# Low-profile battery transfer cart, 2 t

**Who and why**
An integrator is equipping a customer's press shop. Cranes set dies and machine parts down at the bay ends. Forklifts cannot turn with them between the machines. The integrator needs a flat-deck cart that drives in any direction.

**Load and motion**
- Payload 2,000 kg, set down by crane; the deck takes a 1,200 × 800 mm pallet
- Centre of mass up to 200 mm off the deck's middle
- Full load may stand on a 300 × 300 mm base in the middle
- 25 m/min; 3% ramps; holds itself when parked
- Turns on the spot within a 2.6 m circle
- One 8 h shift per charge, driving half the time; the site has 48 V lithium chargers

**Size**
- At most 2,300 × 1,450 mm, deck no higher than 500 mm
- At most 900 kg, for a 1 t service hoist with M16 eye bolts

**Site**
- Concrete floor with hollows up to 8 mm deep
- Crosses an open yard in rain

**Control and safety**
- An operator attends it, by radio or plug-in hand control; the integrator may add guidance later
- Emergency stop to ISO 13850, within reach from any side
- Detects obstacles in its direction of travel

**Service**
- A failed drive is exchanged on site within 2 h, with hand tools and the hoist

**Business**
- 50 carts a year
- Sale price €30,000; factory cost at most €18,000
- The maker is a sheet-metal and welding shop with ordinary machining. Its mill for loose parts takes 700 mm. There is no budget for casting patterns, moulds or press tools.

**Design reasoning**

## What 2 t asks of the wheels

The cart's pieces add up to about 810 kg, so 2,810 kg rolls: 27.6 kN. With 4% for rolling and 3% for the ramp, the pull is 27.6 × 0.07 = 1.93 kN. Three more cases matter: the load 200 mm off centre, the load on a small base, and steering at a standstill.

## Two driven wheels or four

| Running gear | At 2 t | Result |
|---|---|---|
| Four mecanum wheels | Four motors; narrow rollers carry the load over hollows and a wet yard | Rejected |
| Four steered drives | Eight motors and servo drives; over twice the pull needed | Rejected on cost |
| Two steered drives on one diagonal, two castors | Four motors; 2.29 kN | Chosen |

The drives stand at (600, 380) and (-600, -380) mm from the middle, the castors at (600, -440) and (-600, 440). Steering through ±120° covers sideways travel at 90° and turning on the spot at 58°.

With a castor swung inward, the line of support still lies 382 mm from the middle. A load 200 mm off centre, in line with the drives, adds 19.6 kN × 0.2 / 1.42 m = 2.8 kN to a driven wheel's 7.3 kN. Tyres and castors are rated 14.7 kN.

## Keeping the driven wheels pressed down

Rigid castors would take the whole payload. Only springs and module weight, about 2.5 kN a wheel, would then press the drives down, and the pull would need a friction of 1.93 / 5.0 = 0.39. That is too much on wet concrete. Sprung castors sink about 12 mm under 2 t, so the drives rest on their buffers and carry an estimated 53% of the weight. The friction needed falls to 0.13.

Each drive slides ±10 mm, enough for an 8 mm hollow. A 250 mm swing arm would tilt the steering axis 2.3° over 10 mm. An upright slide keeps it plumb, but the tyre pulls far below it. At the peak of 3.2 kN the moment is 3.2 × 0.317 = 1.0 kN m. Plain bushes 136 mm long, at a friction of 0.2, would drag 2 × 7.5 × 0.2 = 3.0 kN, more than the 2.5 kN pressing down, and would stick. I take two profile-rail roller guides, back to back on a mast, each rated 1.7 kN m.

## Fitting a drive under a low deck

The 250 mm wheel, turntable, slewing bearing, carriage, buffers and upper plate stack up to a 450 mm deck. A 300 mm wheel would use up the whole 500 mm allowed.

| Axis | Needs | Has |
|---|---|---|
| Travel, each wheel | 1.93 kN / 2 × 0.125 m = 121 N m | 5 N m × 37.43 = 187 N m before losses; rated 143 |
| Parking, both wheels | 27.6 × 3% = 0.8 kN | 6 N m × 37.43 / 0.125 m × 2 = 3.6 kN |
| Steering at standstill | 0.6 × 10.1 kN × 0.1 m / 4 = 152 N m | 1.27 N m × 40 × 108/22 = 249 N m before losses; rated 210 |

The travel reducer is rated 160 N m and its peak is 400. The crossed roller slewing bearing sees 3.2 + 2 × 0.95 / 0.1475 + 0.44 × 10.1 = 20.5 kN against 76.8 kN static. The steering gearbox hangs beside the travel motor, and its own motor ends 70 mm above the floor.

## A deck that opens but stays dry

A plain 20 mm deck would weigh 2.0 × 1.25 × 0.02 × 7,850 = 390 kg, too much of the 900 kg. I use 6 mm plate on two 100 × 60 × 5 box beams, with cross members and stringers.

The centre bay holds battery and electrics under a screwed cover with seven ribs 70 mm deep. With 2 t on 300 × 300 mm, the middle rib takes 140/300 of the load, 9.2 kN. The moment is 0.95 kN m and the section modulus with its strip of plate 9.6 cm³, so the rib sees 99 MPa; S235 yields at 235.

The cover rests metal to metal on a frame, with a foam gasket in a rebate. Screw holes are blind. The two long sides of that frame are made of 490 mm bars, because 980 mm would not fit the 700 mm mill. Behind the side hatch, a gutter and a 20 mm lip are meant to keep rain out of the bay.

## Materials and processes for 50 carts

The cost aim and the missing tooling budget rule out castings and mouldings.

| Pieces | Material | Process and what it asks |
|---|---|---|
| Deck, bulkheads, members, pads | S235, 6 to 20 mm | Laser cut, welded; drive pads faced after welding |
| Main beams | S235 tube | Sawn, drilled |
| Skins, hatch, recesses | S235, 2 and 3 mm | Laser cut, folded; top edge rolled to R30 |
| Deck sheets | Phenolic laminate, 5 mm | Routed flat |
| Shield of the power stage | PVC, 6 mm | Routed, foot folded along a heated line |
| Suspension plates, mast, posts, turntable, wheel carrier | S355 | Laser cut or sawn; fitting faces milled |
| Spindle, hub, drive cover, spacers | C45 | Turned; fits cut in one chucking |
| Ring gear, pinion | 42CrMo4 | Hobbed, induction hardened |
| Gear hoods, cable clamps | PA12 | Sintered from powder, so no mould |
| Gaskets, battery pads | Foam | Laser cut |

The cutter cannot reach the last 82 mm of a drive pad beside the bulkhead. That end is stepped back 3 mm before welding, and the upper plate stands free of it.

Motors, reducers, bearings, guides, castors, tyres, battery, controls and connectors are bought.

## Power, stops and cables

The battery stores 51.2 V × 100 Ah = 5.1 kWh. Level travel at full load takes 27.6 kN × 0.04 × 0.417 m/s = 460 W, or 610 W at 75% efficiency. Four hours of that, and 100 W of controls for eight, come to 3.2 kWh.

A stop button stands in each cut-off corner. All four act through a safety relay on the servo drives, brakes and contactor. An ultrasonic sensor looks out of each end.

Charging opens the hatch, and a hand could then reach the power stage. A screwed PVC shield beside the service panel closes it off, up to 3 mm below the main beam. At 6 mm thick, a push of 50 N at its top edge bends it about 30 mm, of 85 mm to the nearest unit; at 3 mm it would touch. The hatch's stays need a 20 mm slit at each end, over 110 mm from the power units. The terminals of charging socket and gauge lie nearer and are insulated. Fuses are changed from above, with the deck's cover off.

Each drive's eight cables rise through the slewing bearing to one plug. Their free length is about 450 mm, so 120° of steering twists them 270° a metre; torsion cable allows 360°.

## Building it and changing a drive

The frame is welded on the upturned deck plate, its pads are machined, and skins and corners follow. After painting come fittings, drive modules and castors from below, then the operator's panel from outside, and the service panel, shield, electrics and battery through the deck opening. The cover and the two loose deck sheets close it.

To change a drive, take off the deck sheets, lift the cart by four M16 bosses and set it on trestles. Then part one plug, undo six M10 screws and lower the module, about 120 kg, on a lift table. Two dowels guide the new one in. The cart must stand about 0.4 m up, plus the height of the lowered table.

## Check against the brief

| Target | Verdict |
|---|---|
| 2,000 kg; 300 × 300 mm base | Rib 99 MPa; proof load to be tested |
| Pallet 1,200 × 800 | Met; deck sheets cover 1,920 × 1,170 |
| 200 mm off centre | Met; support to 382 mm, wheel 10.1 of 14.7 kN |
| 25 m/min | Met; motor at 1,190 of 3,000 rpm |
| 3% ramp, parking | Met by calculation; 2.29 kN for 1.93, brakes 3.6 for 0.8 |
| 2.6 m turning circle | Met; 2.28 m |
| 8 h shift, 48 V charging | 3.2 of 5.1 kWh, to be tested; the chargers' plug and voltage are still to be matched |
| Size | Met; 2,000 × 1,281 × 450 mm with lock and key |
| 900 kg, M16 eyes | Estimated 810 kg without the feet and side sensors, to be weighed with them; four M16 bosses |
| 8 mm hollows | Met; driven wheels can drop 10 mm |
| Rain | To be tested |
| Radio and hand control | Receiver and pendant socket fitted; transmitter and hand control come separately |
| ISO 13850, reach | A button at each corner, two to a side, but only 0.36 m up, where the standard recommends 0.6 to 1.7 m; raised buttons, or grounds for low ones, have to be worked out; function to be tested |
| Obstacle detection | To be tested lengthwise, missed sideways; each long side needs ultrasonic sensors too, their number and places to be worked out |
| Drive exchange in 2 h | Time to be tested; tools missed, as it needs trestles and a lift table besides the hoist |
| €18,000 factory cost | Not costed, so the €30,000 price isn't shown to hold either; a full costing must come before release; two drives instead of four, welded steel and sintered plastic serve it |

Hazards to mend and points still open:
- The full load tips the cart if it is set down near the deck's long edge or near an end. Four steel feet under the frame's corners must catch it before the load slides; their strength, room beside the swinging travel motors and floor clearance, on ramps too, have to be worked out.
- The skirt's 50 mm floor gap shrinks to about 38 mm under a centred full load, and further on one side if the load is off centre. What is left at a ramp's foot and over hollows must be calculated before release.
- The ultrasonic sensors do not protect people by themselves, so the operator stays with the cart until the integrator adds a rated scanner.
- The hatch must stay shut in use, but without a charger plugged in nothing bars travel while it is open; it needs a switch that does. The drives' cooling behind the shield has to be tested.
- The key stands 9 mm out of one side and the hatch's knob 22 mm out of the other; both need a guard or a deeper seat.

For the buyer: can each site keep trestles and a lift table for drive changes? Which plug and charging voltage do its 48 V chargers have?

The model that follows still lacks the feet, the side sensors, the hatch's switch and a guard or deeper seat for key and knob, and the height of its stop buttons is still open. It cannot be released until all of these are settled.

design.py (build123d, millimetres) builds the pieces and their assembly, and ends with product, the parts list, where each made piece names the folder of its shop programs. Its other words: bodies: what moves as one, the first standing still; joins: how the copies of a body hold; joints: a tree, each at 0 in the pose drawn; stops: copies that meet at the end of a range; couples: gears, screws, belts and cables; rolls: how it runs on the floor; springs: their two ends; cables: drawn only; order: each copy with the way it comes from, and how far; show: about six seconds of the product at work; along: threaded on before the wire is fixed; carries: the load of its use; yearly: how many are made in a year; spec: the ratings, loads, sizes and flows of such a product; drives: what moves each axis; tools: tool points with their payload. Part 1 of 5:

FILE: design.py
"""Omnidirectional battery transfer cart for 2 t: two sprung steer-drive units and two castors under a welded flat-deck body."""
import math

from build123d import *


# ---------------------------------------------------------------- Body
LENGTH, WIDTH, HEIGHT = 2000, 1250, 450
SKIRT = 50  # floor gap
SKIN = 3  # skins, pockets, hatch and panels; also their inner bend radius
EDGE_R = 30  # rolled top edge
RIM = 38  # from the wall to the deck recess
CORNER_RIM = 20  # the same behind a corner pocket
HEM = 30  # return flange under the skirt
CORNER_R = 110
CORNER_CUT = 162  # the upper corners are cut off this far along each wall
SHELF_Z = 240
SHEET_T, SHEET_GAP = 5, 2
NOTCH_W, NOTCH_DEEP = 50, 14  # finger notch in the far edge of each sheet, over a drain
HATCH_W, HATCH_H, HATCH_Z, HATCH_GAP = 634, 205, 154, 2
HATCH_LIP = 18  # folded top and bottom edges
HINGE_D, HINGE_L, HINGE_PIN, HINGE_UP = 10, 50, 6, 12  # hidden bullet hinges
STRIKER, STRIKER_WINDOW, WINDOW_Z, WINDOW_R = (700, 216), (610, 154), 259, 8
COAMING_H, COAMING_SEAM = 20, 0.5  # flat bar on edge round the window, butt welded at the bottom
HATCH_OPEN, STAY_X, STAY_T, STAY_IN, STAY_OUT, STAY_HOOK = 90, 289, 4, 125, 149, 95  # quadrant stays
HATCH_STOP_D, HATCH_STOP_H, HATCH_STOP_SEAT, HATCH_STOP_Y, HATCH_STOP_R = 24, 16, 12, 50, 110
CONSOLE_D, CONSOLE_WINDOW, CONSOLE_PANEL = 36, (560, 160), (620, 190)  # open recess of the operator's panel in the far side
CONSOLE_SCREWS = [(x, y) for x in (-294, -98, 98, 294) for y in (-87, 87)]
CONSOLE_FOAM, CONSOLE_SQUEEZE = 3, 1
FOAM_T, FOAM_SQUEEZE, GASKET_W = 6, 2, 12  # gaskets of hatch and cover, and battery pads
LOCK_Z, LOCK_D, LOCK_FLAT, LOCK_HEAD, LOCK_RISE, LOCK_WING, CAM_L = 310, 19, 16, 28, 22, 24, 40
RECESS_W, RECESS_H, RECESS_D, RECESS_Z, RECESS_T = 306, 160, 50, 243, 2
SENSOR_W, SENSOR_H, SENSOR_D, SENSOR_BASE, SENSOR_SLANT = 90, 65, 48, 4, 15
EYE_D, EYE_X, EYE_Y = 16, 22, 12  # ultrasonic transducers
SENSOR_HOLES = [(-32, 0), (32, 0)]
SENSOR_PLUG = 16
BUTTON_Z, LAMP_Z = 360, 280
LAMP_D, LAMP_H, LAMP_BASE, LED_D, LED_CIRCLE, LEDS = 72, 50, 14, 7, 46, 10
PANEL_THREAD, PANEL_HOLE = 22, 22.3  # IEC 60947-5-1 mounting hole
BUTTON_HEAD, BUTTON_RISE, BUTTON_COLLAR, BUTTON_TRAVEL, BUTTON_DEEP = 40, 39, 29.5, 5, 47
STOP_BOX, STOP_BOX_TOP, STOP_BOX_WALL, STOP_BOX_R, STOP_BOX_LID = (48, 58, 58), 26, 2, 5, 4  # behind each button: wide, deep, high; its top over the axis
STOP_BOX_SEAL, STOP_BOX_SQUEEZE, GLAND_D, GLAND_H, GLAND_BACK = 1.25, 0.25, 12, 22, 48
ANTENNA_D, ANTENNA_PLACES = 12, [(-64, -24), (64, -24)]  # on the shelf of the far front corner

DECK_TOP = HEIGHT - SHEET_T
RIM_TOP = DECK_TOP + SKIN
LEDGE_Z = SHELF_Z - SKIN  # top of the walls under a shelf
ROOT2 = math.sqrt(2)
POCKET_HALF = (CORNER_CUT - SKIN) / ROOT2
POCKET_X, POCKET_Y = LENGTH / 2 - (CORNER_CUT + SKIN) / 2, WIDTH / 2 - (CORNER_CUT + SKIN) / 2
HINGE_Y, HINGE_Z = SKIN + HINGE_D / 2, HATCH_Z + HINGE_UP
STRIKER_Y = SKIN + FOAM_T - FOAM_SQUEEZE + COAMING_H
STRIKER_Z = HATCH_Z - HATCH_GAP + STRIKER[1] / 2
STOP_BOX_GAP = STOP_BOX_SEAL - STOP_BOX_SQUEEZE
STOP_BOX_MIDDLE = SKIN + STOP_BOX_GAP + STOP_BOX[1] / 2  # behind the pocket's face
SIDE_OPENING = (HATCH_W + 2 * HATCH_GAP, HATCH_H + 2 * HATCH_GAP, HATCH_Z + HATCH_H / 2)  # width, height, middle
HATCH_STOP_ANGLE = math.degrees(math.acos((HATCH_STOP_Y - HINGE_Y) / HATCH_STOP_R))
HATCH_STOP_Z = HINGE_Z + HATCH_STOP_R * math.sin(math.radians(HATCH_STOP_ANGLE))

# ---------------------------------------------------------------- Frame
DECK_T, FLOOR_T, WEB_T, MEMBER_T, PAD_T = 6, 6, 8, 10, 20
BEAM_W, BEAM_H, BEAM_WALL, BEAM_Y = 60, 100, 5, 555
BAY, BAY_POST = 300, 55  # half length of the centre bay; legs of the angles that close it against the skins
MEMBER_X = 845
STRINGER_Y, STRINGER_H = 90, 80
GUSSET_YS, OUTRIGGER_X = (-400, -200, 200, 400), 700
BOSS_D, BOSS_PILOT, BOSS_L, BOSS_THREAD, BOSS_Y = 50, 40, 40, 16, 300  # M16 lifting eyes
DRAIN, DRAIN_X, DRAIN_Y = (70, 32), 760, 572  # the deck drains over the beams' outer edges, outside the bay
BAY_DRAIN, BAY_DRAINS = 8, (540, 1140)  # one hole in each corner of the floor pan
DECK_PLUG, DECK_PLUG_PITCH, DECK_PLUG_L = 18, 1.5, 8  # DIN 906, flush under the deck sheets, over each grease nipple
COVER_GAP, RIB_H, RIB_END, RIB_TAPER, RIB_PITCH, RIBS = 1, 70, 30, 100, 140, 7
EYE_BOSS_D, EYE_BOSS_PILOT, EYE_BOSS_L, EYE_THREAD, EYE_DEEP, EYE_BOSS_Y = 30, 22, 28, 10, 18, 350  # blind, for the cover's M10 lifting eyes
LEDGE_W, LEDGE_T, REBATE_W, REBATE_R, LEDGE_SCREW, LEDGE_THREAD = 35, 15, 12, 10, 14, 10  # the screws' holes are blind, and lie outside the gasket
LEDGE_DRILL = 11.5  # depth of their tap drill's full diameter; the steel under its point keeps the bay dry
LEDGE_SCREWS, SILL_SCREWS, COVER_SINK = (-125, 125), (-210, 0, 210), 2.24 * 6  # ISO 10642, M6
WAY_D, WAY_Z, WAY_X = 25, 400, 230  # cable way through the main beams
WAY_LANE, SEAL_HOLE = 3.5, 3.8  # four cables lie so far off its middle, and stretch the holes of its seal
GUSSET_WAY_X, GUSSET_WAY_Z = 880, 395
LOOM_Y, LOOM_Z = 170, 374  # a drive module's connector on its bulkhead
CONNECTOR, CONNECTOR_FLANGE, CONNECTOR_SCREWS, CONNECTOR_LOCKS = (84, 64), (124, 84, 5), (110, 70), [(-52, 0), (52, 0)]
CONNECTOR_FACE, CONNECTOR_EAR, CONNECTOR_H = 20, 8, 70
CONNECTOR_SEAL, CONNECTOR_GAP = 1.25, 1  # the gasket under its flange, free and squeezed
GROMMET_WALLS = 8  # a hole less the bore of its grommet
DRIVE_X, DRIVE_Y, CASTOR_Y = 600, 380, 440
CASTOR_D, CASTOR_W, CASTOR_H, CASTOR_TRAIL = 200, 80, 275, 55
CASTOR_ROCK = 10  # 20 mm of spring travel at the wheel
CASTOR_PLATE, CASTOR_BOLTS, CASTOR_PLATE_T = (200, 180), (160, 140), 12
CASTOR_PAD, CASTOR_WEB_X = (200, 190), 35

FRAME_TOP = DECK_TOP - DECK_T
BEAM_IN, BEAM_OUT, BEAM_Z = BEAM_Y - BEAM_W / 2, BEAM_Y + BEAM_W / 2, FRAME_TOP - BEAM_H
FLOOR_Z = SKIRT + SKIN
FLOOR_TOP = FLOOR_Z + FLOOR_T
BOSS_X = MEMBER_X + MEMBER_T + BOSS_D / 2
BAY_POST_X, BAY_POST_Y = BAY + WEB_T + BAY_POST, WIDTH / 2 - SKIN - BAY_POST
OUTRIGGER_XS = (-OUTRIGGER_X, WEB_T / 2 - BAY_POST_X, BAY_POST_X - WEB_T / 2, OUTRIGGER_X)
REBATE_DEEP, REBATE_L = FOAM_T - FOAM_SQUEEZE, 2 * (BAY - LEDGE_W + REBATE_W)
LEDGE_L = BEAM_IN - LEDGE_W  # two lengths a side, so that they fit on the mill
LEDGE_YS = (-LEDGE_L / 2, LEDGE_L / 2)

# ---------------------------------------------------------------- Suspension, about the steering axis; +x is toward the bulkhead and +y inboard
STROKE, BUFFER_GIVE = 10, 10  # up and down to the stops; a buffer gives so much more at its rated load, and nothing else meets before that
GUIDE_X, GUIDE_Z, GUIDE_H, GUIDE_PLAY = 252, 317, 45, 0.02  # two roller guides, ISO 12090-1 size 30, back to back beyond the turntable's sweep; z of the blocks' middle
TRACK_L, TRACK_W, TRACK_H, TRACK_WAIST, TRACK_PITCH, TRACK_HOLES, TRACK_SINK = 170, 28, 28, 18, 40, 4, 12  # their rails
BLOCK_L, BLOCK_BODY, BLOCK_W, BLOCK_GAP, BLOCK_SCREWS, BLOCK_THREAD, BLOCK_NIPPLE = 136, 93, 60, 6, (60, 40), 10, 36
MAST_W, MAST_T, MAST_SHOULDER, MAST_THREAD = 100, 35, 5, 17  # flat bar on the carriage, with a rail on each edge
PILLAR_W, PILLAR_T, PILLAR_GROOVE, PILLAR_FOOT, PILLAR_SINK = 70, 40, 4, 45, 10  # a guide post: flat bar under the upper plate, with a block in its groove
PILLAR_SCREWS, PILLAR_THREAD = (-21, 0, 21), 26
CARRIAGE, CARRIAGE_T, CARRIAGE_R, CARRIAGE_BORE, CARRIAGE_MOUTH, TONGUE_W = (424, 264), 25, 30, 100, 2, 92
CARRIAGE_TOOLING = (140, 230)  # holes that hold it on the mill
UPPER_END, UPPER_W, UPPER_T, UPPER_R, UPPER_WINDOW, UPPER_WAIST = -216, 264, 25, 18, (190, 160, 40), (200, 224)
MAST_WAY_X, MAST_WAY_W = 224, 184  # notch in upper plate and pad, for mast, rails and nipples
PAD_WINDOW, PAD_MARGIN, PAD_SEAT_R, PAD_SKIM, PAD_THREAD = (250, 160, 40), 2, 20, 1, 13  # its seat is milled flat after welding
PAD_STEP_X, PAD_STEP = 210, 3  # the end by the bulkhead, where no cutter reaches in the frame, is stepped back before welding
PAD_TOOLING = [(-232, y) for y in (-125, 0, 125)]  # holes for the mill's fixture
MODULE_BOLTS, DRIVER_WAY = [(side * x, y) for x, y in ((192, 62), (192, -62), (130, -114)) for side in (-1, 1)], 20
DOWELS, DOWEL_D, DOWEL_L, DOWEL_PLAY = [(-185, 105), (185, -105)], 12, 40, 0.1  # ISO 2338
SPRING_SPAN, SPRING_OD, SPRING_WIRE, SPRING_COILS, SPRING_PRELOAD = (280, 136), 62, 6, 3, 16
SPRING_SEAT, SPRING_SINK, SPRING_DRAIN = 64, 8, 44  # a pocket at each end
BUFFERS, BUFFER_D, BUFFER_H = [(-160, 0), (160, 0)], 50, 40
DROOP_SCREWS, DROOP_D, DROOP_THREAD = [(-185, -105), (185, 105)], 12, 16  # ISO 7379
DROOP_WASHER, DROOP_WASHER_T, DROOP_SEAT, DROOP_SINK = (11.6, 22), 5, 26, 10  # it grips the screw's shoulder
GREASE_AT, NIPPLE_L, NIPPLE_THREAD, NIPPLE_WAY, COUPLER_WAY = (-110, 0), 35, 8, 12, 36  # the slewing bearing's nipple; DIN 71412 head

UPPER_TOP = FRAME_TOP - PAD_T + PAD_SKIM
UPPER_Z = UPPER_TOP - UPPER_T
CARRIAGE_TOP = UPPER_Z - BUFFER_H - STROKE
CARRIAGE_Z, SPRING_Z = CARRIAGE_TOP - CARRIAGE_T, CARRIAGE_TOP - SPRING_SINK
SPRING_FITTED = UPPER_Z + SPRING_SINK - SPRING_Z
SPRING_FREE = SPRING_FITTED + SPRING_PRELOAD
DROOP_L = UPPER_Z - CARRIAGE_Z - DROOP_SINK + STROKE + DROOP_WASHER_T
TRACK_Y, TRACK_Z = MAST_W / 2 - MAST_SHOULDER, GUIDE_Z - BUFFER_GIVE / 2  # a rail's seat and its middle
TRACK_SCREWS = [(TRACK_PITCH * (k - (TRACK_HOLES - 1) / 2), 0) for k in range(TRACK_HOLES)]
MAST_BACK = TRACK_W / 2 - MAST_T  # from the rails' middle to the face that is welded on
PILLAR_TOP, PILLAR_BACK = UPPER_Z - GUIDE_Z, PILLAR_T - PILLAR_GROOVE  # from the middle of a block's top
HORN_X = GUIDE_X + PILLAR_W / 2
PILLAR_BOLTS = [(GUIDE_X + x, side * (TRACK_Y + GUIDE_H + PILLAR_BACK / 2)) for side in (1, -1) for x in PILLAR_SCREWS]
PAD_END, PAD_W = DRIVE_X - BAY - WEB_T, 2 * (BEAM_IN - DRIVE_Y)
PAD_SEAT_FROM, PAD_SEAT_TO = UPPER_END - PAD_MARGIN, PAD_STEP_X + PAD_SEAT_R  # the seat's corners run out over the step
PAD_SEAT_X, PAD_SEAT = (PAD_SEAT_FROM + PAD_SEAT_TO) / 2, (PAD_SEAT_TO - PAD_SEAT_FROM, UPPER_W + 2 * PAD_MARGIN)
GREASE_POINTS = [GREASE_AT, *[(GUIDE_X, side * (TRACK_Y + BLOCK_NIPPLE)) for side in (1, -1)]]
DECK_PLUGS = [(end * (DRIVE_X - x), end * (DRIVE_Y - y)) for end in (1, -1) for x, y in GREASE_POINTS]

# ---------------------------------------------------------------- Steering
STEER_RANGE, STEER_STOP, STEER_GEARBOX = 120, 126, 40
MODULE, RING_TEETH, PINION_TEETH, BACKLASH, PRESSURE_ANGLE = 2.5, 108, 22, 0.1, 20
TABLE_Z, TABLE_T, TABLE_R, TABLE_LOBE, TABLE_SIDE, TABLE_FRONT = 262, 20, 125, 45, 180, 160
TABLE_BORE, SLOT_W, SLOT_END, SLOT_R, GROOVE_W, GROOVE_END = 76, 54, 132, 10, 10, 100
CLAMP_Y, CLAMP_T, CLAMP_H, CLAMP_SCREW_X, CLAMP_THREAD = 144, 16, 20, 42, 14
CLAMP_SQUEEZE = 0.1  # of a cable's diameter
SEAT_OD, SEAT_T, SEAT_SINK, SEAT_SPIGOT = 130, 5, 2, 8
SLEW_ID, SLEW_OD, SLEW_B, SLEW_PITCH, SLEW_INNER, SLEW_OUTER, SLEW_SINK = 90, 210, 25, 147.5, 112, 187, 8.6
RING_Z, RING_FACE, RING_REGISTER, RING_BORE, RING_SINK = 290, 22, 236, 160, 3
GREASE_GROOVE_D, GREASE_GROOVE_W, GREASE_WAY, SLEW_GREASE_HOLE = 220, 5, 5, 3  # a groove in the ring gear feeds the two holes of the bearing's outer ring
DOG_R, DOG_W, DOG_T, DOG_ARC, DOG_SCREW_ARC, DOG_THREAD = 118, 22, 6, 36, 12, 14  # a curved flag under the ring gear
PINION_ANGLE, ENCODER_ANGLE = 37.5, 142.5
PINION_Z, PINION_HUB, PINION_HUB_L, PINION_FACE, PINION_BORE, PINION_POCKET, PINION_GRIP = 273, 40, 16, 22, 22, 32, 31
KEY_B, KEY_L, KEY_SHAFT, KEY_HUB = 6, 28, 3.5, 2.8  # DIN 6885 A
GEARBOX_D, GEARBOX_L, GEARBOX_PILOT, GEARBOX_CIRCLE, GEARBOX_ADAPTER = 80, 104, 70, 100, 20
GEARBOX_FLANGE, GEARBOX_FLANGE_T, GEARBOX_SINK = 90, 10, 10
GEAR_WAY = 64  # gearbox and encoder come out downward with their gears on
ENCODER_D, ENCODER_L, ENCODER_PILOT, ENCODER_CIRCLE, ENCODER_SHAFT = 58, 45, 36, 48, 10
FLANGE_D, FLANGE_T, FLANGE_SPIGOT, FLANGE_CIRCLE, FLANGE_THREAD = 86, 6, 6, 76, 10  # the encoder's adapter
IDLER_Z, IDLER_HUB, IDLER_HUB_L, IDLER_FACE, IDLER_SCREW = 269, 30, 22, 16, 9
SWITCH_L, SWITCH_GAP, SWITCH_LEAD = 32, 1, 2  # at the end of the range the dog's edge lies so many degrees short of a switch's middle
HOOD_GAP, HOOD_WALL, HOOD_EAR, HOOD_FOOT, HOOD_THREAD = 2, 3, 44, 4, 10
GUARD_T, GUARD_HALF, GUARD_Y, GUARD_THREAD = 2, 82, 45, 12
GUARD_SCREWS = [(x, y) for x in (-72, 72) for y in (-30, 30)]

TABLE_TOP = TABLE_Z + TABLE_T
SLEW_Z = TABLE_TOP - SEAT_SINK + SEAT_T
MESH = MODULE * (RING_TEETH + PINION_TEETH) / 2
SWITCH_Z = RING_Z - DOG_T - SWITCH_GAP
ENCODER_Z = TABLE_Z - FLANGE_T
CLAMP_SCREWS = [(-CLAMP_SCREW_X, CLAMP_Y), (CLAMP_SCREW_X, CLAMP_Y)]

# ---------------------------------------------------------------- Travel; places along the axle count from the middle of the tyre
WHEEL_D, WHEEL_W, TRAVEL_RATIO = 250, 100, 37.43
HUB_OD, HUB_FACE, HUB_LIP, HUB_LIP_T, HUB_MOUTH, HUB_CIRCLE, BAND_T = 200, -44, 208, 3, 160, 175, 5
BEARING_ID, BEARING_OD, BEARING_B, BEARING_SEAT, SPACER_L, SPACER_WALL = 110, 150, 20, 28, 20, 5  # 61922
SEAL_ID, SEAL_OD, SEAL_B = 120, 140, 12
SPINDLE_END, SPINDLE_BORE, SPINDLE_FLANGE, SPINDLE_FLANGE_T, SPINDLE_SPIGOT, SPINDLE_CIRCLE = -42, 90, 156, 12, 20, 134
CLIP_GROOVE, CLIP_T = 106, 4  # DIN 471, 110
CARRIER_Y, CARRIER_T, SPOT_FACE, SPOT_FACE_DEEP = 56, 25, 160, 1  # both seats are milled after welding
CARRIER_TOOLING = [(-40, 105), (40, 105)]  # holes for the mill's fixture
BRACE_X, BRACE_T, BRACE_H, BRACE_L = 56, 12, 72, 60
COVER_D, COVER_T, COVER_CROWN, CROWN_D, ORING_GROOVE, ORING_CORD = 196, 14, 8, 150, 145, 3
REDUCER_FLANGE_T, REDUCER_OUT = 12, 45
SPLINES, SPLINE_ROOT, SPLINE_TIP, SPLINE_W = 8, 32, 38, 6  # ISO 14
SPLINE_PLAY, SPLINE_ROOM, SPLINE_FLOAT = 0.1, 0.6, 2  # on the flanks, on the diameters and at each end: the spline passes torque only
CAP_D, CAP_T, CAP_CIRCLE, CAP_THREAD = 72, 3, 56, 10
TRAVEL_MOTOR = dict(side=110, length=175, flange=12, pilot=95, circle=130, hole=9, shaft=19, reach=40, key=(6, 25), key_sink=3.5, key_at=-24)
STEER_MOTOR = dict(side=60, length=88, flange=8, pilot=50, circle=70, hole=5.5, shaft=14, reach=30, key=(5, 16), key_sink=3, key_at=-19)
TRAVEL_PLUGS = {"power": (-2, 104, 13), "brake": (8, 126, 5), "encoder": (14.5, 160, 6)}  # across, along, cable
STEER_PLUGS = {"power": (-6, 40, 8), "encoder": (6, 72, 6)}
PLUG_H = 14

AXLE_Z = WHEEL_D / 2
CARRIER_BACK = CARRIER_Y + CARRIER_T
SPINDLE_Y, REDUCER_Y = CARRIER_Y + SPOT_FACE_DEEP, CARRIER_BACK - SPOT_FACE_DEEP
OUTER_BEARING = BEARING_SEAT - 2 * BEARING_B - SPACER_L
ORING_Y = (HUB_FACE + OUTER_BEARING) / 2

# ---------------------------------------------------------------- Electrics
BATTERY = (480, 300, 235)
TRAY_LIP, TRAY_PLAY = 35, FOAM_T - FOAM_SQUEEZE  # foam pads line the lips
STRAP_X, STRAP_W, STRAP_FOOT = 120, 30, 40
PANEL_X, PANEL_Y, PANEL_HALF, PANEL_H, PANEL_FOOT, PANEL_SCREW_XS = -190, -540, 90, 277, 80, (-65, 65)  # it ends just under the main beam
SHIELD_X, SHIELD_HALF, SHIELD_T, SHIELD_SCREW_XS = 91, 189, 6, (-150, 0, 150)  # insulating sheet beside it, as high, between hatch and power stage
SCREEN_AT, SCREEN, SCREEN_CUT, SCREEN_SCREWS = (-125, 0), (216, 162), (192, 138), (204, 150)
KEY_AT, POWER_LAMP_AT, SELECTOR_AT, RESET_AT, PENDANT_AT = (50, 35), (120, 35), (190, 35), (120, -35), (50, -35)
ISOLATOR_AT, CHARGE_AT, GAUGE_AT = (45, 210), (-45, 152), (-45, 210)
ISOLATOR_D, CHARGE_D, GAUGE_D = 56, 40, 52
PLATE_Y, PLATE = 328, (500, 246)  # heat plate behind the hatch, backplate behind the operator's panel
PLATE_SCREWS = [(x, y) for x in (-240, 240) for y in (-113, 113)]
POST_H, BACKPLATE_T, HEAT_T = 15, 4, 8
RAIL_Y, RAIL_L, RAIL_H, RAIL_SCREW_XS = 60, 380, 7.5, (-150, 0, 150)  # EN 60715, 35 x 7.5
BOARD_AT, BOARD, BOARD_T, BOARD_POST = (-100, -66), (200, 96), 1.6, 10
BOARD_HOLES = [(x, y) for x in (-95, 0, 95) for y in (-43, 43)]
DUCT_L, DUCT_W, DUCT_H, DUCT_Z, DUCT_SCREW_YS = 220, 80, 50, 355, (-70, 70)

# Screwed-down units: place on their plate, case, ear thickness, screws, and sockets (x, y, cable)
RECEIVER = dict(at=[(130, -68)], case=(130, 80, 50), ear=6, screws=[(-73, 0), (73, 0)],
                sockets={"bus": (-35, 0, 6), "stop": (0, 0, 5), "antenna": (40, 0, 4)})
TRAVEL_DRIVE = dict(at=[(-160, 52), (160, 52)], case=(140, 96, 52), ear=6, screws=[(x, y) for x in (-77, 77) for y in (-35, 35)],
                    sockets={"plus": (-50, 28, 8), "minus": (-28, 28, 8), "power": (0, 28, 13), "encoder": (0, -28, 6), "bus in": (-50, -28, 5), "bus out": (-30, -28, 5),
                             "safe in": (30, -28, 6), "safe out": (50, -28, 6)})
STEER_DRIVE = dict(at=[(-160, -58), (160, -58)], case=(120, 80, 40), ear=6, screws=[(x, y) for x in (-67, 67) for y in (-28, 28)],
                   sockets={"plus": (-45, 22, 5), "minus": (-25, 22, 5), "power": (0, 22, 8), "encoder": (0, -22, 6), "bus in": (-45, -22, 5), "bus out": (-25, -22, 5),
                            "safe in": (25, -22, 6), "safe out": (45, -22, 6)})
CONTACTOR = dict(at=[(0, -14)], case=(60, 56, 70), ear=6, screws=[(-38, 0), (38, 0)],
                 sockets={"in": (16, 10, 11), "out": (-16, 10, 11), "tap in": (22, -18, 5), "coil": (7, -18, 4), "mirror": (-7, -18, 4), "tap out": (-22, -18, 4)})
MAIN_FUSE = dict(at=[(0, 102)], case=(110, 34, 36), ear=6, screws=[(-63, 0), (63, 0)], sockets={"in": (-38, 0, 11), "out": (38, 0, 11)})
PRECHARGE = dict(at=[(0, -62)], case=(70, 30, 28), ear=6, screws=[(-43, 0), (43, 0)], sockets={"in": (26, 0, 4), "coil": (9, 0, 4), "command": (-9, 0, 4), "out": (-26, 0, 4)})
CONTROL_FUSE = dict(at=[(-120, 113)], case=(56, 16, 26), ear=6, screws=[(-34, 0), (34, 0)], sockets={"in": (20, 0, 5), "precharge": (0, 0, 4), "out": (-20, 0, 5)})
FUSE_BLOCK = dict(at=[(0, 50)], case=(100, 60, 34), ear=6, screws=[(-57, 0), (57, 0)],
                  sockets={"main": (0, 16, 11), "travel 0": (-38, -15, 8), "travel 1": (38, -15, 8), "steer 0": (-20, -15, 5), "steer 1": (20, -15, 5)})
BUS_BAR = dict(at=[(0, -100)], case=(100, 34, 30), ear=6, screws=[(-57, 0), (57, 0)],
               sockets={"main": (0, 0, 11), "travel 0": (-38, 0, 8), "travel 1": (38, 0, 8), "steer 0": (-20, 8, 5), "steer 1": (20, 8, 5), "control": (-20, -8, 5)})
# Rail units, side by side from the left: case and sockets
END_BRACKET = dict(case=(10, 50, 35), sockets={})
FUSE_TERMINALS = dict(case=(24, 72, 55), sockets={"in": (0, 24, 5), "key": (0, -24, 5), "out": (0, 0, 5)})
CONVERTER = dict(case=(63, 120, 113), sockets={"plus": (-15, 45, 5), "minus": (15, 45, 5), "out": (0, -45, 6)})
SAFETY_RELAY = dict(case=(45, 100, 114), sockets={"loop": (-11, -36, 7), "reset": (11, -36, 5), "selector": (11, -12, 6), "state": (11, 12, 5),
                                                  "torque off": (-11, -12, 6), "precharge": (-11, 12, 4), "feedback": (-11, 36, 4)})
CONTROLLER_ROWS = {38: ["limit 0a", "limit 0b", "angle 0", "relay", "battery", "drives", "angle 1", "limit 1a", "limit 1b"],
                   -38: ["sensor 0", "antenna", "board", "screen", "pendant", "receiver", "lamp", "selector", "sensor 1"]}
CONTROLLER = dict(case=(220, 100, 60), sockets={name: (20 * k - 80, y, 6) for y, row in CONTROLLER_ROWS.items() for k, name in enumerate(row)})
RAIL_UNITS = [END_BRACKET, FUSE_TERMINALS, CONVERTER, SAFETY_RELAY, CONTROLLER, END_BRACKET]
BATTERY_SOCKETS = {"plus": (40, -110, 11), "minus": (-10, -110, 11), "charge": (-60, -110, 10), "gauge": (-85, -60, 5), "bus": (-40, 110, 5)}
BOARD_TERMINALS = {"supply": (-78, 38, 2), "relay": (-40, 38, 6), "controller": (28, 38, 4), "brake 0": (-78, 0, 2), "brake 1": (72, 38, 2),
                   "corner 0": (-68, -38, 6), "corner 3": (-26, -38, 6), "corner 2": (26, -38, 6), "corner 1": (68, -38, 6)}  # x, y, poles
SOCKET_H = 10

# Cables of a drive unit: diameter, lane in the turntable; behind the connector, height, distance from the bulkhead, and height over the plugs
LOOM = {"travel power": (13, 2, 0, 43, 0), "travel encoder": (6, -14.5, 0, 24, 12), "steer power": (8, 13.5, -11, 38, -11), "steer encoder": (6, 21.5, -11, 24, -20),
        "brake": (5, -8, 11, 42, 11), "angle": (6, -21.5, 11, 33, 11), "limit a": (4, -2.3, 11, 25, 4), "limit b": (4, 2.3, 11, 18, -2)}
GROOVE_DEEP = LOOM["limit a"][0] * (1 - CLAMP_SQUEEZE)  # the guard clamps the limit switches' cables in it

# ---------------------------------------------------------------- Screws and fits
PITCH = {3: 0.5, 4: 0.7, 5: 0.8, 6: 1, 8: 1.25, 10: 1.5, 12: 1.75, 16: 2}
CLEAR = {3: 3.4, 4: 4.5, 5: 5.5, 6: 6.6, 8: 9, 10: 11, 12: 13.5}
HEAD = {3: 5.5, 4: 7, 5: 8.5, 6: 10, 8: 13, 10: 16, 12: 18}
KEY_AF = {3: 2.5, 4: 3, 5: 4, 6: 5, 8: 6, 10: 8, 12: 10}
SPOT = {4: 8, 5: 10, 6: 11, 8: 14, 10: 18, 12: 19}  # counterbores, half a millimetre deeper than the head
FIT = 0.03  # taken off a pilot
TIGHT = 0.02  # interference of the hub's bearings; the tyre band closes the bore by 0.03 more, and their C4 clearance takes both
SPIGOT_FIT = 0.1  # taken off a large spigot
SEAT_FIT = 0.01  # taken off a bearing seat
PRESS = 0.2  # added to the hub under the tyre band
LEAD = 0.5  # lead-in chamfer
UP, DOWN = (Align.CENTER, Align.CENTER, Align.MIN), (Align.CENTER, Align.CENTER, Align.MAX)


def polar(radius, angle):
    return radius * math.cos(math.radians(angle)), radius * math.sin(math.radians(angle))


def circle_of(d, count, start=0):
    return [polar(d / 2, start + 360 * k / count) for k in range(count)]


def corners_of(size):
    return [(x * size[0] / 2, y * size[1] / 2) for x in (-1, 1) for y in (-1, 1)]


def shifted(points, by):
    return [(x + by[0], y + by[1]) for x, y in points]


def on_plates(unit):
    return [p for place in unit["at"] for p in shifted(unit["screws"], place)]


PINION_AT, ENCODER_AT = polar(MESH, PINION_ANGLE), polar(MESH, ENCODER_ANGLE)
OUTER_SCREWS = circle_of(SLEW_OUTER, 12, 15)
INNER_SCREWS = [p for p in circle_of(SLEW_INNER, 12, 15) if p[1] < 0 or abs(p[0]) > SLOT_W / 2]  # two give way to the cables
GEARBOX_SCREWS, ENCODER_SCREWS, FLANGE_SCREWS = circle_of(GEARBOX_CIRCLE, 4, 45), circle_of(ENCODER_CIRCLE, 3, 90), circle_of(FLANGE_CIRCLE, 3, 30)
SWITCHES = [polar(DOG_R, 90 + side * (STEER_RANGE + DOG_ARC / 2 + SWITCH_LEAD)) for side in (1, -1)]
STOP_SCREWS = [polar(DOG_R, 90 + side * (STEER_STOP + DOG_ARC / 2 + math.degrees(math.asin(HEAD[6] / 2 / DOG_R)))) for side in (1, -1)]  # their heads meet the dog
HOOD_SCREWS = [p for angle in (PINION_ANGLE, ENCODER_ANGLE) for p in shifted(circle_of(2 * HOOD_EAR, 2, angle + 90), polar(MESH, angle))]
SPINDLE_SCREWS, HUB_SCREWS, CAP_SCREWS = circle_of(SPINDLE_CIRCLE, 8, 22.5), circle_of(HUB_CIRCLE, 8, 22.5), circle_of(CAP_CIRCLE, 8, 22.5)
TRAVEL_SCREWS, STEER_SCREWS = circle_of(TRAVEL_MOTOR["circle"], 4, 45), circle_of(STEER_MOTOR["circle"], 4, 45)
SPRINGS, DOG_SCREWS = corners_of(SPRING_SPAN), [polar(DOG_R, 90 + side * DOG_SCREW_ARC / 2) for side in (1, -1)]
STOP_BOX_SCREWS = corners_of([side - 2 * STOP_BOX_R for side in STOP_BOX[:2]])
COVER_SCREWS = [p for side in (-1, 1) for p in (*[(side * (BAY - LEDGE_SCREW), y + along) for y in LEDGE_YS for along in LEDGE_SCREWS], *[(x, side * (BEAM_IN - LEDGE_SCREW)) for x in SILL_SCREWS])]
EYE_BOSSES, RIB_YS = [(0, -EYE_BOSS_Y), (0, EYE_BOSS_Y)], [RIB_PITCH * (k - (RIBS - 1) / 2) for k in range(RIBS)]
BULKHEAD_THREADS = {4: shifted(corners_of(CONNECTOR_SCREWS), (LOOM_Y, LOOM_Z - FLOOR_TOP)), 5: [(y, DUCT_Z - FLOOR_TOP) for y in DUCT_SCREW_YS],
                    6: [(side * (WIDTH / 2 - HATCH_STOP_Y), HATCH_STOP_Z - FLOOR_TOP) for side in (-1, 1)]}
STRAP_IN = BATTERY[1] / 2 + TRAY_PLAY + 2 * SKIN  # half the width between a strap's legs
STRAP_H = SKIN + BATTERY[2] + FOAM_T - FOAM_SQUEEZE
STRAP_HOLE = STRAP_IN + STRAP_FOOT - 13
STRAP_SCREWS = [(x, y) for x in (-STRAP_X, STRAP_X) for y in (-STRAP_HOLE, STRAP_HOLE)]
PANEL_HOLE_Y = PANEL_FOOT - 12
PANEL_SCREWS = [(PANEL_X + x, PANEL_Y + PANEL_HOLE_Y) for x in PANEL_SCREW_XS]
SHIELD_SCREWS = [(SHIELD_X + x, PANEL_Y + PANEL_HOLE_Y) for x in SHIELD_SCREW_XS]
BACKPLATE_POSTS, HEAT_SCREWS = shifted(PLATE_SCREWS, (0, PLATE_Y)), shifted(PLATE_SCREWS, (0, -PLATE_Y))
POWER_UNITS = [TRAVEL_DRIVE, STEER_DRIVE, CONTACTOR, MAIN_FUSE, CONTROL_FUSE, PRECHARGE, FUSE_BLOCK, BUS_BAR]


# ================================================================ Sketches
def outline(points, plane=Plane.XY):
    """A closed face through (x, y) corners; a third number rounds that corner."""
    flat, ends = [Vector(*p[:2]) for p in points], []
    for k, here in enumerate(flat):
        radius = points[k][2] if len(points[k]) > 2 else 0
        back, on = (flat[k - 1] - here).normalized(), (flat[(k + 1) % len(flat)] - here).normalized()
        half = math.acos(max(-1, min(1, back.dot(on)))) / 2
        run = radius / math.tan(half)
        ends.append((here + back * run, here + (back + on).normalized() * (radius / math.sin(half) - radius) if radius else None, here + on * run))
    edges = []
    for (start, middle, end), following in zip(ends, ends[1:] + ends[:1]):
        if middle is not None:
            edges.append(Edge.make_three_point_arc(start, middle, end))
        if (following[0] - end).length > 1e-6:
            edges.append(Edge.make_line(end, following[0]))
    face = Face(Wire(edges))
    return plane * (face if face.normal_at().Z > 0 else -face)


def both_sides(half):
    """Corners of an outline that is symmetric about its second axis."""
    return [*half, *[(-p[0], *p[1:]) for p in reversed(half)]]


def folded(points, thickness, plane):
    """Section of a folded sheet. The corners follow one face and the metal lies to its left; a third number is an inner radius other than one thickness."""
    flat = [Vector(*p[:2]) for p in points]
    lefts = [Vector(0, 0, 1).cross(b - a).normalized() for a, b in zip(flat, flat[1:])]
    face, back = [], []
    for k, here in enumerate(flat):
        a, b = lefts[max(k - 1, 0)], lefts[min(k, len(lefts) - 1)]
        inner = points[k][2] if len(points[k]) > 2 else thickness
        radii = (0, 0) if k in (0, len(flat) - 1) else (inner + thickness, inner) if a.cross(b).Z > 0 else (inner, inner + thickness)
        there = here + (a + b) * (thickness / (1 + a.dot(b)))
        face.append((here.X, here.Y, radii[0]))
        back.append((there.X, there.Y, radii[1]))
    return outline(face + back[::-1], plane)


def contour(outside, inside):
    """(radius, z) corners of a turned piece from its outer and inner (diameter, z) steps; a third number chamfers that corner."""
    steps = [*outside, *reversed(inside)]
    flat, points = [Vector(s[0] / 2, s[1]) for s in steps], []
    for k, (step, here) in enumerate(zip(steps, flat)):
        sides = [here + (other - here).normalized() * step[2] for other in (flat[k - 1], flat[(k + 1) % len(flat)])] if len(step) > 2 else [here]
        points += [(p.X, p.Y) for p in sides]
    return points


def turned(outside, inside=None):
    return outline(contour(outside, inside or [(0, outside[0][1]), (0, outside[-1][1])]), Plane.XZ)


def ring_section(bore, d, z0, z1):
    return turned([(d, z0), (d, z1)], [(bore, z0), (bore, z1)])


def gear_outline(teeth, z):
    """Involute teeth, the first on +x."""
    pitch, alpha = MODULE * teeth / 2, math.radians(PRESSURE_ANGLE)
    base, tip, root = pitch * math.cos(alpha), pitch + MODULE, pitch - 1.25 * MODULE
    involute = lambda a: math.tan(a) - a
    half = lambda r: math.degrees((math.pi * MODULE / 2 - BACKLASH) / 2 / pitch + involute(alpha) - involute(math.acos(min(base / r, 1))))
    foot, step, edges = root + 0.25 * MODULE, 360 / teeth, []
    radii = [foot + (tip - foot) * k / 5 for k in range(6)]
    for k in range(teeth):
        rise = [Vector(*polar(r, k * step - half(r)), z) for r in radii]
        fall = [Vector(*polar(r, k * step + half(r)), z) for r in reversed(radii)]
        gap = [Vector(*polar(r, a), z) for r, a in ((root, (k + 0.5) * step), (foot, (k + 1) * step - half(foot)))]
        edges += [Edge.make_spline(rise), Edge.make_three_point_arc(rise[-1], Vector(*polar(tip, k * step), z), fall[0]),
                  Edge.make_spline(fall), Edge.make_three_point_arc(fall[-1], *gap)]
    return Face(Wire(edges))


def deck_outline(inset, corner_inset):
    """The quarter of an eight-sided outline that lies inside the walls and the pockets by so much."""
    x, y, diagonal = LENGTH / 2 - inset, WIDTH / 2 - inset, POCKET_X + POCKET_Y - corner_inset * ROOT2
    return [(x, diagonal - x), (diagonal - y, y)]


# ================================================================ Frame
def make_deck_plate():
    a, b = deck_outline(EDGE_R, 0)
    with BuildPart() as plate:
        extrude(outline(both_sides([(b[0], -b[1]), (a[0], -a[1]), a, b])), amount=DECK_T)
        with BuildSketch():
            RectangleRounded(2 * BAY, 2 * BEAM_IN, 10)  # access opening
            with GridLocations(2 * DRAIN_X, 2 * DRAIN_Y, 2, 2):
                RectangleRounded(*DRAIN, 8)
            with GridLocations(2 * BOSS_X, 2 * BOSS_Y, 2, 2):
                Circle(BOSS_PILOT / 2 + 0.25)
        extrude(amount=DECK_T, mode=Mode.SUBTRACT)
        with Locations(*DECK_PLUGS):
            Hole(DECK_PLUG / 2)
    return plate.part


def make_main_beam():
    with BuildPart() as beam:
        with BuildSketch(Plane.YZ):
            RectangleRounded(BEAM_W, BEAM_H, 2 * BEAM_WALL)
            RectangleRounded(BEAM_W - 2 * BEAM_WALL, BEAM_H - 2 * BEAM_WALL, BEAM_WALL, mode=Mode.SUBTRACT)
        extrude(amount=MEMBER_X, both=True)
        with BuildSketch(Plane.XZ):
            with Locations(*[(x, WAY_Z - BEAM_Z - BEAM_H / 2) for x in (-WAY_X, WAY_X)]):
                Circle(WAY_D / 2)
        extrude(amount=BEAM_W, mode=Mode.SUBTRACT)
    return beam.part


def make_bulkhead():
    notch = BEAM_Z - FLOOR_TOP
    with BuildPart() as bulkhead:
        extrude(outline(both_sides([(BEAM_OUT, 0), (BEAM_OUT, notch), (BEAM_IN, notch, BEAM_WALL), (BEAM_IN, FRAME_TOP - FLOOR_TOP)])), amount=WEB_T)
        with BuildSketch():
            with Locations((LOOM_Y, LOOM_Z - FLOOR_TOP)):
                RectangleRounded(CONNECTOR[0] + 1, CONNECTOR[1] + 1, 4)
        extrude(amount=WEB_T, mode=Mode.SUBTRACT)
        for size, places in BULKHEAD_THREADS.items():
            with Locations(*places):
                Hole(size / 2)
    return bulkhead.part


def make_end_member():
    with BuildPart() as member:
        extrude(outline(both_sides([(BEAM_OUT + MEMBER_T, 0, 5), (BEAM_OUT + MEMBER_T, BEAM_H)])), amount=MEMBER_T)
        with Locations(*[(y, WAY_Z - BEAM_Z) for y in (-BEAM_Y, BEAM_Y)]):
            Hole(WAY_D / 2)  # cable way, which also vents the beam
    return member.part


def make_stringer():
    with BuildPart() as stringer:
        with BuildSketch():
            Rectangle(MEMBER_X - BAY - WEB_T, STRINGER_H, align=Align.MIN)
        extrude(amount=WEB_T)
    return stringer.part


def make_end_gusset():
    """It carries the deck's overhang and backs the skin; its outer corner clears the rolled edge."""
    reach, toe, clip = LENGTH / 2 - SKIN - MEMBER_X - MEMBER_T, 40, EDGE_R - SKIN
    with BuildPart() as gusset:
        extrude(outline([(0, 0), (0, -BEAM_H), (toe, -BEAM_H), (reach, toe - BEAM_H), (reach, -clip), (reach - clip, 0)]), amount=DECK_T)
        with Locations((GUSSET_WAY_X - MEMBER_X - MEMBER_T, GUSSET_WAY_Z - FRAME_TOP)):
            Hole(WAY_D / 2)
    return gusset.part


def make_outrigger():
    """It fills the gap between beam and skin, up into the rolled edge."""
    reach, roll, top = WIDTH / 2 - SKIN - BEAM_OUT, EDGE_R - SKIN, DECK_T - 1
    with BuildPart() as outrigger:
        extrude(outline([(0, 0), (0, -BEAM_H), (reach, -BEAM_H), (reach, top, roll - 1), (reach - roll + 1, top), (reach - roll + 1, 0)]), amount=WEB_T)
    return outrigger.part


def make_bay_post():
    """Shuts the centre bay off from a wheel well, between bulkhead and side skin."""
    with BuildPart() as post:
        extrude(folded([(-BAY_POST, 0), (0, 0), (0, BAY_POST)], SKIN, Plane.XY), amount=BEAM_Z - FLOOR_TOP)
    return post.part


def forked(x0, x1, width, radius=0, waist=None):
    """Outline of a plate with the notch for the mast in its +x end, and a waist of that length and width."""
    y, way = width / 2, MAST_WAY_W / 2
    dip = [(-waist[0] / 2 - y + waist[1] / 2, y, radius), (-waist[0] / 2, waist[1] / 2, radius)] if waist else []
    half = [(x0, y, radius), *both_sides(dip), (x1, y, radius), (x1, way, radius / 6), (MAST_WAY_X, way, 10)]
    return outline([*half, *[(p[0], -p[1], p[2]) for p in reversed(half)]])


def pad_outline():
    with BuildSketch() as plan:
        add(forked(DRIVE_X - MEMBER_X, PAD_END, PAD_W))
        RectangleRounded(*PAD_WINDOW, mode=Mode.SUBTRACT)
    return plan.sketch


def make_drive_pad():
    with BuildPart() as pad:
        extrude(pad_outline(), amount=PAD_T)
        with Locations((PAD_STEP_X, 0)):
            Box(PAD_END - PAD_STEP_X, PAD_W, PAD_STEP, align=(Align.MIN, Align.CENTER, Align.MIN), mode=Mode.SUBTRACT)
        with BuildSketch():
            with Locations((PAD_SEAT_X, 0)):
                RectangleRounded(*PAD_SEAT, PAD_SEAT_R)
        extrude(amount=PAD_SKIM, mode=Mode.SUBTRACT)
        with Locations(*heads_below(DOWELS, PAD_SKIM)):
            CounterSinkHole((DOWEL_D + DOWEL_PLAY) / 2, (DOWEL_D + DOWEL_PLAY) / 2 + 1, counter_sink_angle=90)  # the dowels lead the module onto its bolts
        with Locations(*heads(MODULE_BOLTS, PAD_SKIM)):
            Hole(10 / 2, PAD_THREAD)
        with Locations(*PAD_TOOLING):
            Hole(CLEAR[6] / 2)
    return pad.part


def make_castor_web():
    """It reaches from the beam, on its -x side, to the stringer."""
    high, beam, stringer = FRAME_TOP - CASTOR_H - PAD_T, CASTOR_Y - BEAM_IN, CASTOR_Y - STRINGER_Y
    with BuildPart() as web:
        extrude(outline([(beam, 0), (-beam, 0), (stringer, high - STRINGER_H), (stringer, high), (beam, high)]), amount=MEMBER_T)
    return web.part


def make_castor_pad():
    with BuildPart() as pad:
        with BuildSketch():
            RectangleRounded(*CASTOR_PAD, 15)
        extrude(amount=PAD_T)
        with Locations(*corners_of(CASTOR_BOLTS)):
            Hole(12 / 2)
    return pad.part


def ledge_bar(length, rebate, screws):
    """A bar of the frame under the access cover; the gasket lies in the rebate on its inner edge."""
    with BuildPart() as bar:
        Box(length, LEDGE_W, LEDGE_T, align=(Align.CENTER, Align.MAX, Align.MAX))
        with BuildSketch():
            with Locations((0, -LEDGE_W)):
                RectangleRounded(rebate, 2 * REBATE_W, REBATE_R)
        extrude(amount=-REBATE_DEEP, mode=Mode.SUBTRACT)
        with Locations(*[(x, -LEDGE_SCREW) for x in screws]):
            Hole(6 / 2, LEDGE_THREAD)
    return bar.part


def make_cover_ledge():
    return ledge_bar(LEDGE_L, LEDGE_L + 4 * REBATE_R, LEDGE_SCREWS)


def make_cover_sill():
    return ledge_bar(2 * BAY, REBATE_L, SILL_SCREWS)


def make_cover_gasket():
    x, y = 2 * (BAY - LEDGE_W), 2 * (BEAM_IN - LEDGE_W)
    with BuildPart() as gasket:
        with BuildSketch():
            RectangleRounded(x + 2 * REBATE_W - 1, y + 2 * REBATE_W - 1, REBATE_R)
            Rectangle(x, y, mode=Mode.SUBTRACT)
        extrude(amount=FOAM_T)
    return gasket.part


def boss_steps(d, pilot, length):
    return [(d, 0, 1), (d, length - DECK_T), (pilot, length - DECK_T), (pilot, length, 1)]


BOSS, EYE_BOSS = boss_steps(BOSS_D, BOSS_PILOT, BOSS_L), boss_steps(EYE_BOSS_D, EYE_BOSS_PILOT, EYE_BOSS_L)


def make_lifting_boss():
    with BuildPart() as boss:
        revolve(turned(BOSS), Axis.Z)
        Hole(BOSS_THREAD / 2)
    return boss.part


def make_cover_boss():
    with BuildPart() as boss:
        revolve(turned(EYE_BOSS), Axis.Z)
        with Locations((0, 0, EYE_BOSS_L)):
            Hole(EYE_THREAD / 2, EYE_DEEP)
    return boss.part


def make_floor_pan():
    """It meets the bulkheads in a corner weld, so that the drive modules pass it on their way up."""
    edge, waist, ear, neck = WIDTH / 2 - 2 * SKIN, BAY + WEB_T / 2, BAY_POST_X + WEB_T, BAY_POST_Y - WEB_T
    with BuildPart() as pan:
        extrude(outline(both_sides([(ear, -edge, 10), (ear, -neck, 10), (waist, -neck, 10), (waist, neck, 10), (ear, neck, 10), (ear, edge, 10)])), amount=FLOOR_T)
        with Locations(*STRAP_SCREWS, *PANEL_SCREWS, *SHIELD_SCREWS, *BACKPLATE_POSTS, *HEAT_SCREWS):
            Hole(6 / 2)
        with Locations(*corners_of(BAY_DRAINS)):
            Hole(BAY_DRAIN / 2)
    return pan.part


def make_access_cover():
    with BuildPart() as cover:
        with BuildSketch():
            RectangleRounded(2 * (BAY - COVER_GAP), 2 * (BEAM_IN - COVER_GAP), 10)
            with Locations(*EYE_BOSSES):
                Circle(EYE_BOSS_PILOT / 2 + 0.25, mode=Mode.SUBTRACT)
        extrude(amount=DECK_T)
        with Locations(*[(x, y, DECK_T) for x, y in COVER_SCREWS]):
            CounterSinkHole(CLEAR[6] / 2, COVER_SINK / 2, counter_sink_angle=90)
    return cover.part


def make_cover_rib():
    half = BAY - LEDGE_W - 2 * COVER_GAP
    with BuildPart() as rib:
        extrude(outline(both_sides([(half - RIB_TAPER, -RIB_H), (half, -RIB_END), (half, 0)])), amount=DECK_T)
    return rib.part

def deck_sheet_outline():
    a, b = deck_outline(RIM + SHEET_GAP, CORNER_RIM + SHEET_GAP)
    notch = shifted(both_sides([(NOTCH_W / 2, 0), (NOTCH_W / 2, -NOTCH_DEEP)]), (DRAIN_X, b[1]))
    return outline([(0.5, -b[1]), (b[0], -b[1], 20), (a[0], -a[1], 20), (*a, 20), (*b, 20), *[(*p, 6) for p in notch], (0.5, b[1])])


def make_deck_sheet():
    with BuildPart() as sheet:
        extrude(deck_sheet_outline(), amount=SHEET_T)
    return sheet.part


# ================================================================ Skins: the outer face lies on y = 0 and looks along -y
def skin(length, opening):
    """A wall with a rolled top edge and a return flange, its upper corners cut back to the pockets."""
    inner, low, high = EDGE_R - SKIN, length / 2 - CORNER_R, length / 2 - CORNER_CUT
    spring_line = RIM_TOP - EDGE_R
    with BuildPart() as wall:
        extrude(folded([(RIM, RIM_TOP), (0, RIM_TOP, inner), (0, SKIRT), (HEM, SKIRT)], SKIN, Plane.YZ), amount=low, both=True)
        for side in (-1, 1):
            with BuildSketch(Plane.XZ):
                with Locations((side * (high + 50), (LEDGE_Z + spring_line) / 2)):
                    Rectangle(100, spring_line - LEDGE_Z)
                with Locations((side * (high + inner + 50), spring_line + EDGE_R / 2)):
                    Rectangle(100, EDGE_R + 10)
            extrude(amount=2 * RIM, both=True, mode=Mode.SUBTRACT)
            mitre = []  # the cut follows the pocket's plane round the rolled edge, square to the sheet
            for angle in range(0, 91, 15):
                x, (c, s) = side * (high + inner * (1 - math.cos(math.radians(angle)))), polar(1, angle)
                far = side * (low + 5)
                mitre.append(Face(Wire.make_polygon([(u, EDGE_R - r * c, spring_line + r * s) for u, r in ((x, inner - 2), (far, inner - 2), (far, EDGE_R + 2), (x, EDGE_R + 2))])))
            loft(mitre, mode=Mode.SUBTRACT)
        with BuildSketch(Plane.XZ):
            with Locations((0, opening[2])):
                RectangleRounded(opening[0], opening[1], 2)
        extrude(amount=2 * SKIN, both=True, mode=Mode.SUBTRACT)
    return wall.part


def make_side_skin():
    return skin(LENGTH, SIDE_OPENING)


def make_end_skin():
    return skin(WIDTH, (RECESS_W, RECESS_H, RECESS_Z))


def make_lower_corner():
    with BuildPart() as corner:
        revolve(ring_section(2 * (CORNER_R - SKIN), 2 * CORNER_R, 0, LEDGE_Z - SKIRT), Axis.Z, 90)
    return corner.part


def make_corner_pocket():
    """The slanted wall, its back on y = 0, with the shelf folded outward."""
    inner, apex = EDGE_R - SKIN, (CORNER_CUT + SKIN) / ROOT2
    neck, foot, spring_line = apex - 2 * SKIN, SHELF_Z + SKIN, RIM_TOP - EDGE_R
    with BuildPart() as pocket:
        with BuildSketch(Plane.XZ):
            with Locations((0, foot)):
                Rectangle(2 * POCKET_HALF, spring_line - foot, align=(Align.CENTER, Align.MIN))
                Rectangle(2 * (POCKET_HALF - inner * ROOT2), DECK_TOP - foot, align=(Align.CENTER, Align.MIN))
            with Locations(*[(side * (POCKET_HALF - inner * ROOT2), spring_line) for side in (-1, 1)]):
                Ellipse(inner * ROOT2, inner)  # shoulders, where the rolled edges run in
            with Locations((0, BUTTON_Z), (0, LAMP_Z)):
                Circle(PANEL_HOLE / 2, mode=Mode.SUBTRACT)
        extrude(amount=SKIN)
        extrude(folded([(-2 * SKIN, LEDGE_Z), (0, LEDGE_Z), (0, foot)], SKIN, Plane.YZ), amount=neck, both=True)
        extrude(outline([(neck, -2 * SKIN), (0, -apex, CORNER_R), (-neck, -2 * SKIN)], Plane.XY.offset(LEDGE_Z)), amount=SKIN)
    return pocket.part


def make_antenna_pocket():
    """The far front corner: both antennas stand on its shelf, outside the steel."""
    with BuildPart() as pocket:
        add(make_corner_pocket())
        with Locations(*heads(ANTENNA_PLACES, SHELF_Z)):
            Hole(ANTENNA_D / 2 + 0.25, SKIN)
    return pocket.part


def make_corner_rim():
    """Closes the deck's rim over a pocket, between the flanges of two skins."""
    tip, step = POCKET_HALF - (EDGE_R - SKIN) * ROOT2, (RIM - EDGE_R) / ROOT2
    with BuildPart() as rim:
        extrude(outline(both_sides([(tip, -SKIN), (tip, 0), (tip - step, step), (tip - 2 * step + CORNER_RIM, CORNER_RIM)])), amount=SKIN)
    return rim.part


def tray(length, width, depth, thickness):
    """A sheet folded up on four sides round a room of that size; the long sides close the corners."""
    x, y, t = length / 2, width / 2, thickness
    with BuildPart() as box:
        extrude(folded([(-x - t, depth), (-x - t, -t), (x + t, -t), (x + t, depth)], t, Plane.XZ), amount=y - t, both=True)
        extrude(folded([(-y - t, depth), (-y - t, -t), (y + t, -t), (y + t, depth)], t, Plane.YZ), amount=x - t, both=True)
        with Locations(*[(0, side * (y + t / 2), depth) for side in (-1, 1)]):
            Box(2 * x, t, depth - 2 * t, align=DOWN)
        with Locations(*[(side * (x + t / 2), 0, depth) for side in (-1, 1)]):
            Box(t, 2 * y - 1, depth - 2 * t, align=DOWN)
    return box.part


def make_sensor_recess():
    with BuildPart() as recess:
        add(tray(RECESS_W, RECESS_H, RECESS_D - SKIN, RECESS_T))
        Hole(SENSOR_PLUG / 2 + 1)
        with Locations(*SENSOR_HOLES):
            Hole(CLEAR[5] / 2)
    return recess.part


def make_panel_recess():
    with BuildPart() as recess:
        add(tray(*SIDE_OPENING[:2], CONSOLE_D - SKIN, SKIN))
        with BuildSketch():
            RectangleRounded(*CONSOLE_WINDOW, 8)
        extrude(amount=-SKIN, mode=Mode.SUBTRACT)
        with Locations(*CONSOLE_SCREWS):
            Hole(5 / 2)
    return recess.part


def make_hatch():
    top = HATCH_Z + HATCH_H
    with BuildPart() as hatch:
        extrude(folded([(HATCH_LIP, top), (0, top), (0, HATCH_Z), (HATCH_LIP, HATCH_Z)], SKIN, Plane.YZ), amount=HATCH_W / 2, both=True)
        with BuildSketch(Plane.XZ):
            with Locations((0, LOCK_Z)):
                Circle(LOCK_D / 2 + 0.1)
                Rectangle(LOCK_FLAT + 0.2, 2 * LOCK_D, mode=Mode.INTERSECT)
        extrude(amount=2 * SKIN, both=True, mode=Mode.SUBTRACT)
    return hatch.part


def make_hatch_stay():
    """A quadrant about the hinge, welded to the hatch; its hook meets a rubber stop on the bulkhead."""
    root, hook = SKIN - HINGE_Y, HATCH_STOP_ANGLE - math.degrees(math.asin(HATCH_STOP_D / 2 / HATCH_STOP_R)) - HATCH_OPEN
    inner, outer = [(root, math.sqrt(r * r - root * root)) for r in (STAY_IN, STAY_OUT)]
    with BuildPart() as stay:
        with BuildSketch():
            with BuildLine():
                ThreePointArc(outer, (STAY_OUT, 0), polar(STAY_OUT, hook - 10))
                Polyline(polar(STAY_OUT, hook - 10), polar(STAY_HOOK, hook - 10), polar(STAY_HOOK, hook), polar(STAY_IN, hook))
                ThreePointArc(polar(STAY_IN, hook), (STAY_IN, 0), inner)
                Line(inner, outer)
            make_face()
            fillet(vertices().filter_by(lambda v: v.Y < 0), 3)
        extrude(amount=STAY_T)
    return stay.part


def make_hatch_striker():
    """A gutter all round behind the hatch: what passes its edges runs out again under it. The lock's cam catches behind the window."""
    with BuildPart() as striker:
        add(tray(*STRIKER, STRIKER_Y - SKIN, SKIN))
        with BuildSketch():
            with Locations((0, WINDOW_Z - STRIKER_Z)):
                RectangleRounded(*STRIKER_WINDOW, WINDOW_R)
        extrude(amount=-SKIN, mode=Mode.SUBTRACT)
    return striker.part


def window_band(width):
    """A closed band along the middle of the coaming's edge."""
    with BuildSketch(mode=Mode.PRIVATE) as band:
        for grown, mode in ((SKIN + width, Mode.ADD), (SKIN - width, Mode.SUBTRACT)):
            RectangleRounded(STRIKER_WINDOW[0] + grown, STRIKER_WINDOW[1] + grown, WINDOW_R + grown / 2, mode=mode)
    return band.sketch


def make_hatch_coaming():
    """The lip round the window: it keeps the gutter's water out of the bay, and its edge presses into the gasket."""
    with BuildPart() as coaming:
        extrude(window_band(SKIN), amount=COAMING_H)
        Box(COAMING_SEAM, STRIKER_WINDOW[1], COAMING_H, align=(Align.CENTER, Align.MAX, Align.MIN), mode=Mode.SUBTRACT)
    return coaming.part


def make_hatch_gasket():
    """One closed frame on the back of the hatch, above its hinges; the lock draws it onto the coaming."""
    with BuildPart() as gasket:
        extrude(window_band(GASKET_W), amount=FOAM_T)
    return gasket.part


# ================================================================ Suspension
def upper_outline():
    with BuildSketch() as plan:
        add(forked(UPPER_END, HORN_X, UPPER_W, UPPER_R, UPPER_WAIST))
        RectangleRounded(*UPPER_WINDOW, mode=Mode.SUBTRACT)  # room for the cable loop
        SlotCenterPoint((GREASE_AT[0] / 2, 0), GREASE_AT, COUPLER_WAY, mode=Mode.SUBTRACT)  # and for the grease gun
        with Locations(*SPRINGS):
            Circle(SPRING_DRAIN / 2, mode=Mode.SUBTRACT)
    return plan.sketch


def make_upper_plate():
    with BuildPart() as plate:
        extrude(upper_outline(), amount=UPPER_T)
        with Locations(*SPRINGS):
            Cylinder(SPRING_SEAT / 2, SPRING_SINK, align=UP, mode=Mode.SUBTRACT)
        with Locations(*heads(PILLAR_BOLTS, UPPER_T)):
            CounterBoreHole(CLEAR[12] / 2, SPOT[12] / 2, 12.5)
        with Locations(*heads(DOWELS, UPPER_T)):
            CounterSinkHole(DOWEL_D / 2, DOWEL_D / 2 + LEAD, counter_sink_angle=90)
        for places, d in ((MODULE_BOLTS, CLEAR[10]), (BUFFERS + DROOP_SCREWS, 10)):
            with Locations(*places):
                Hole(d / 2)
    return plate.part
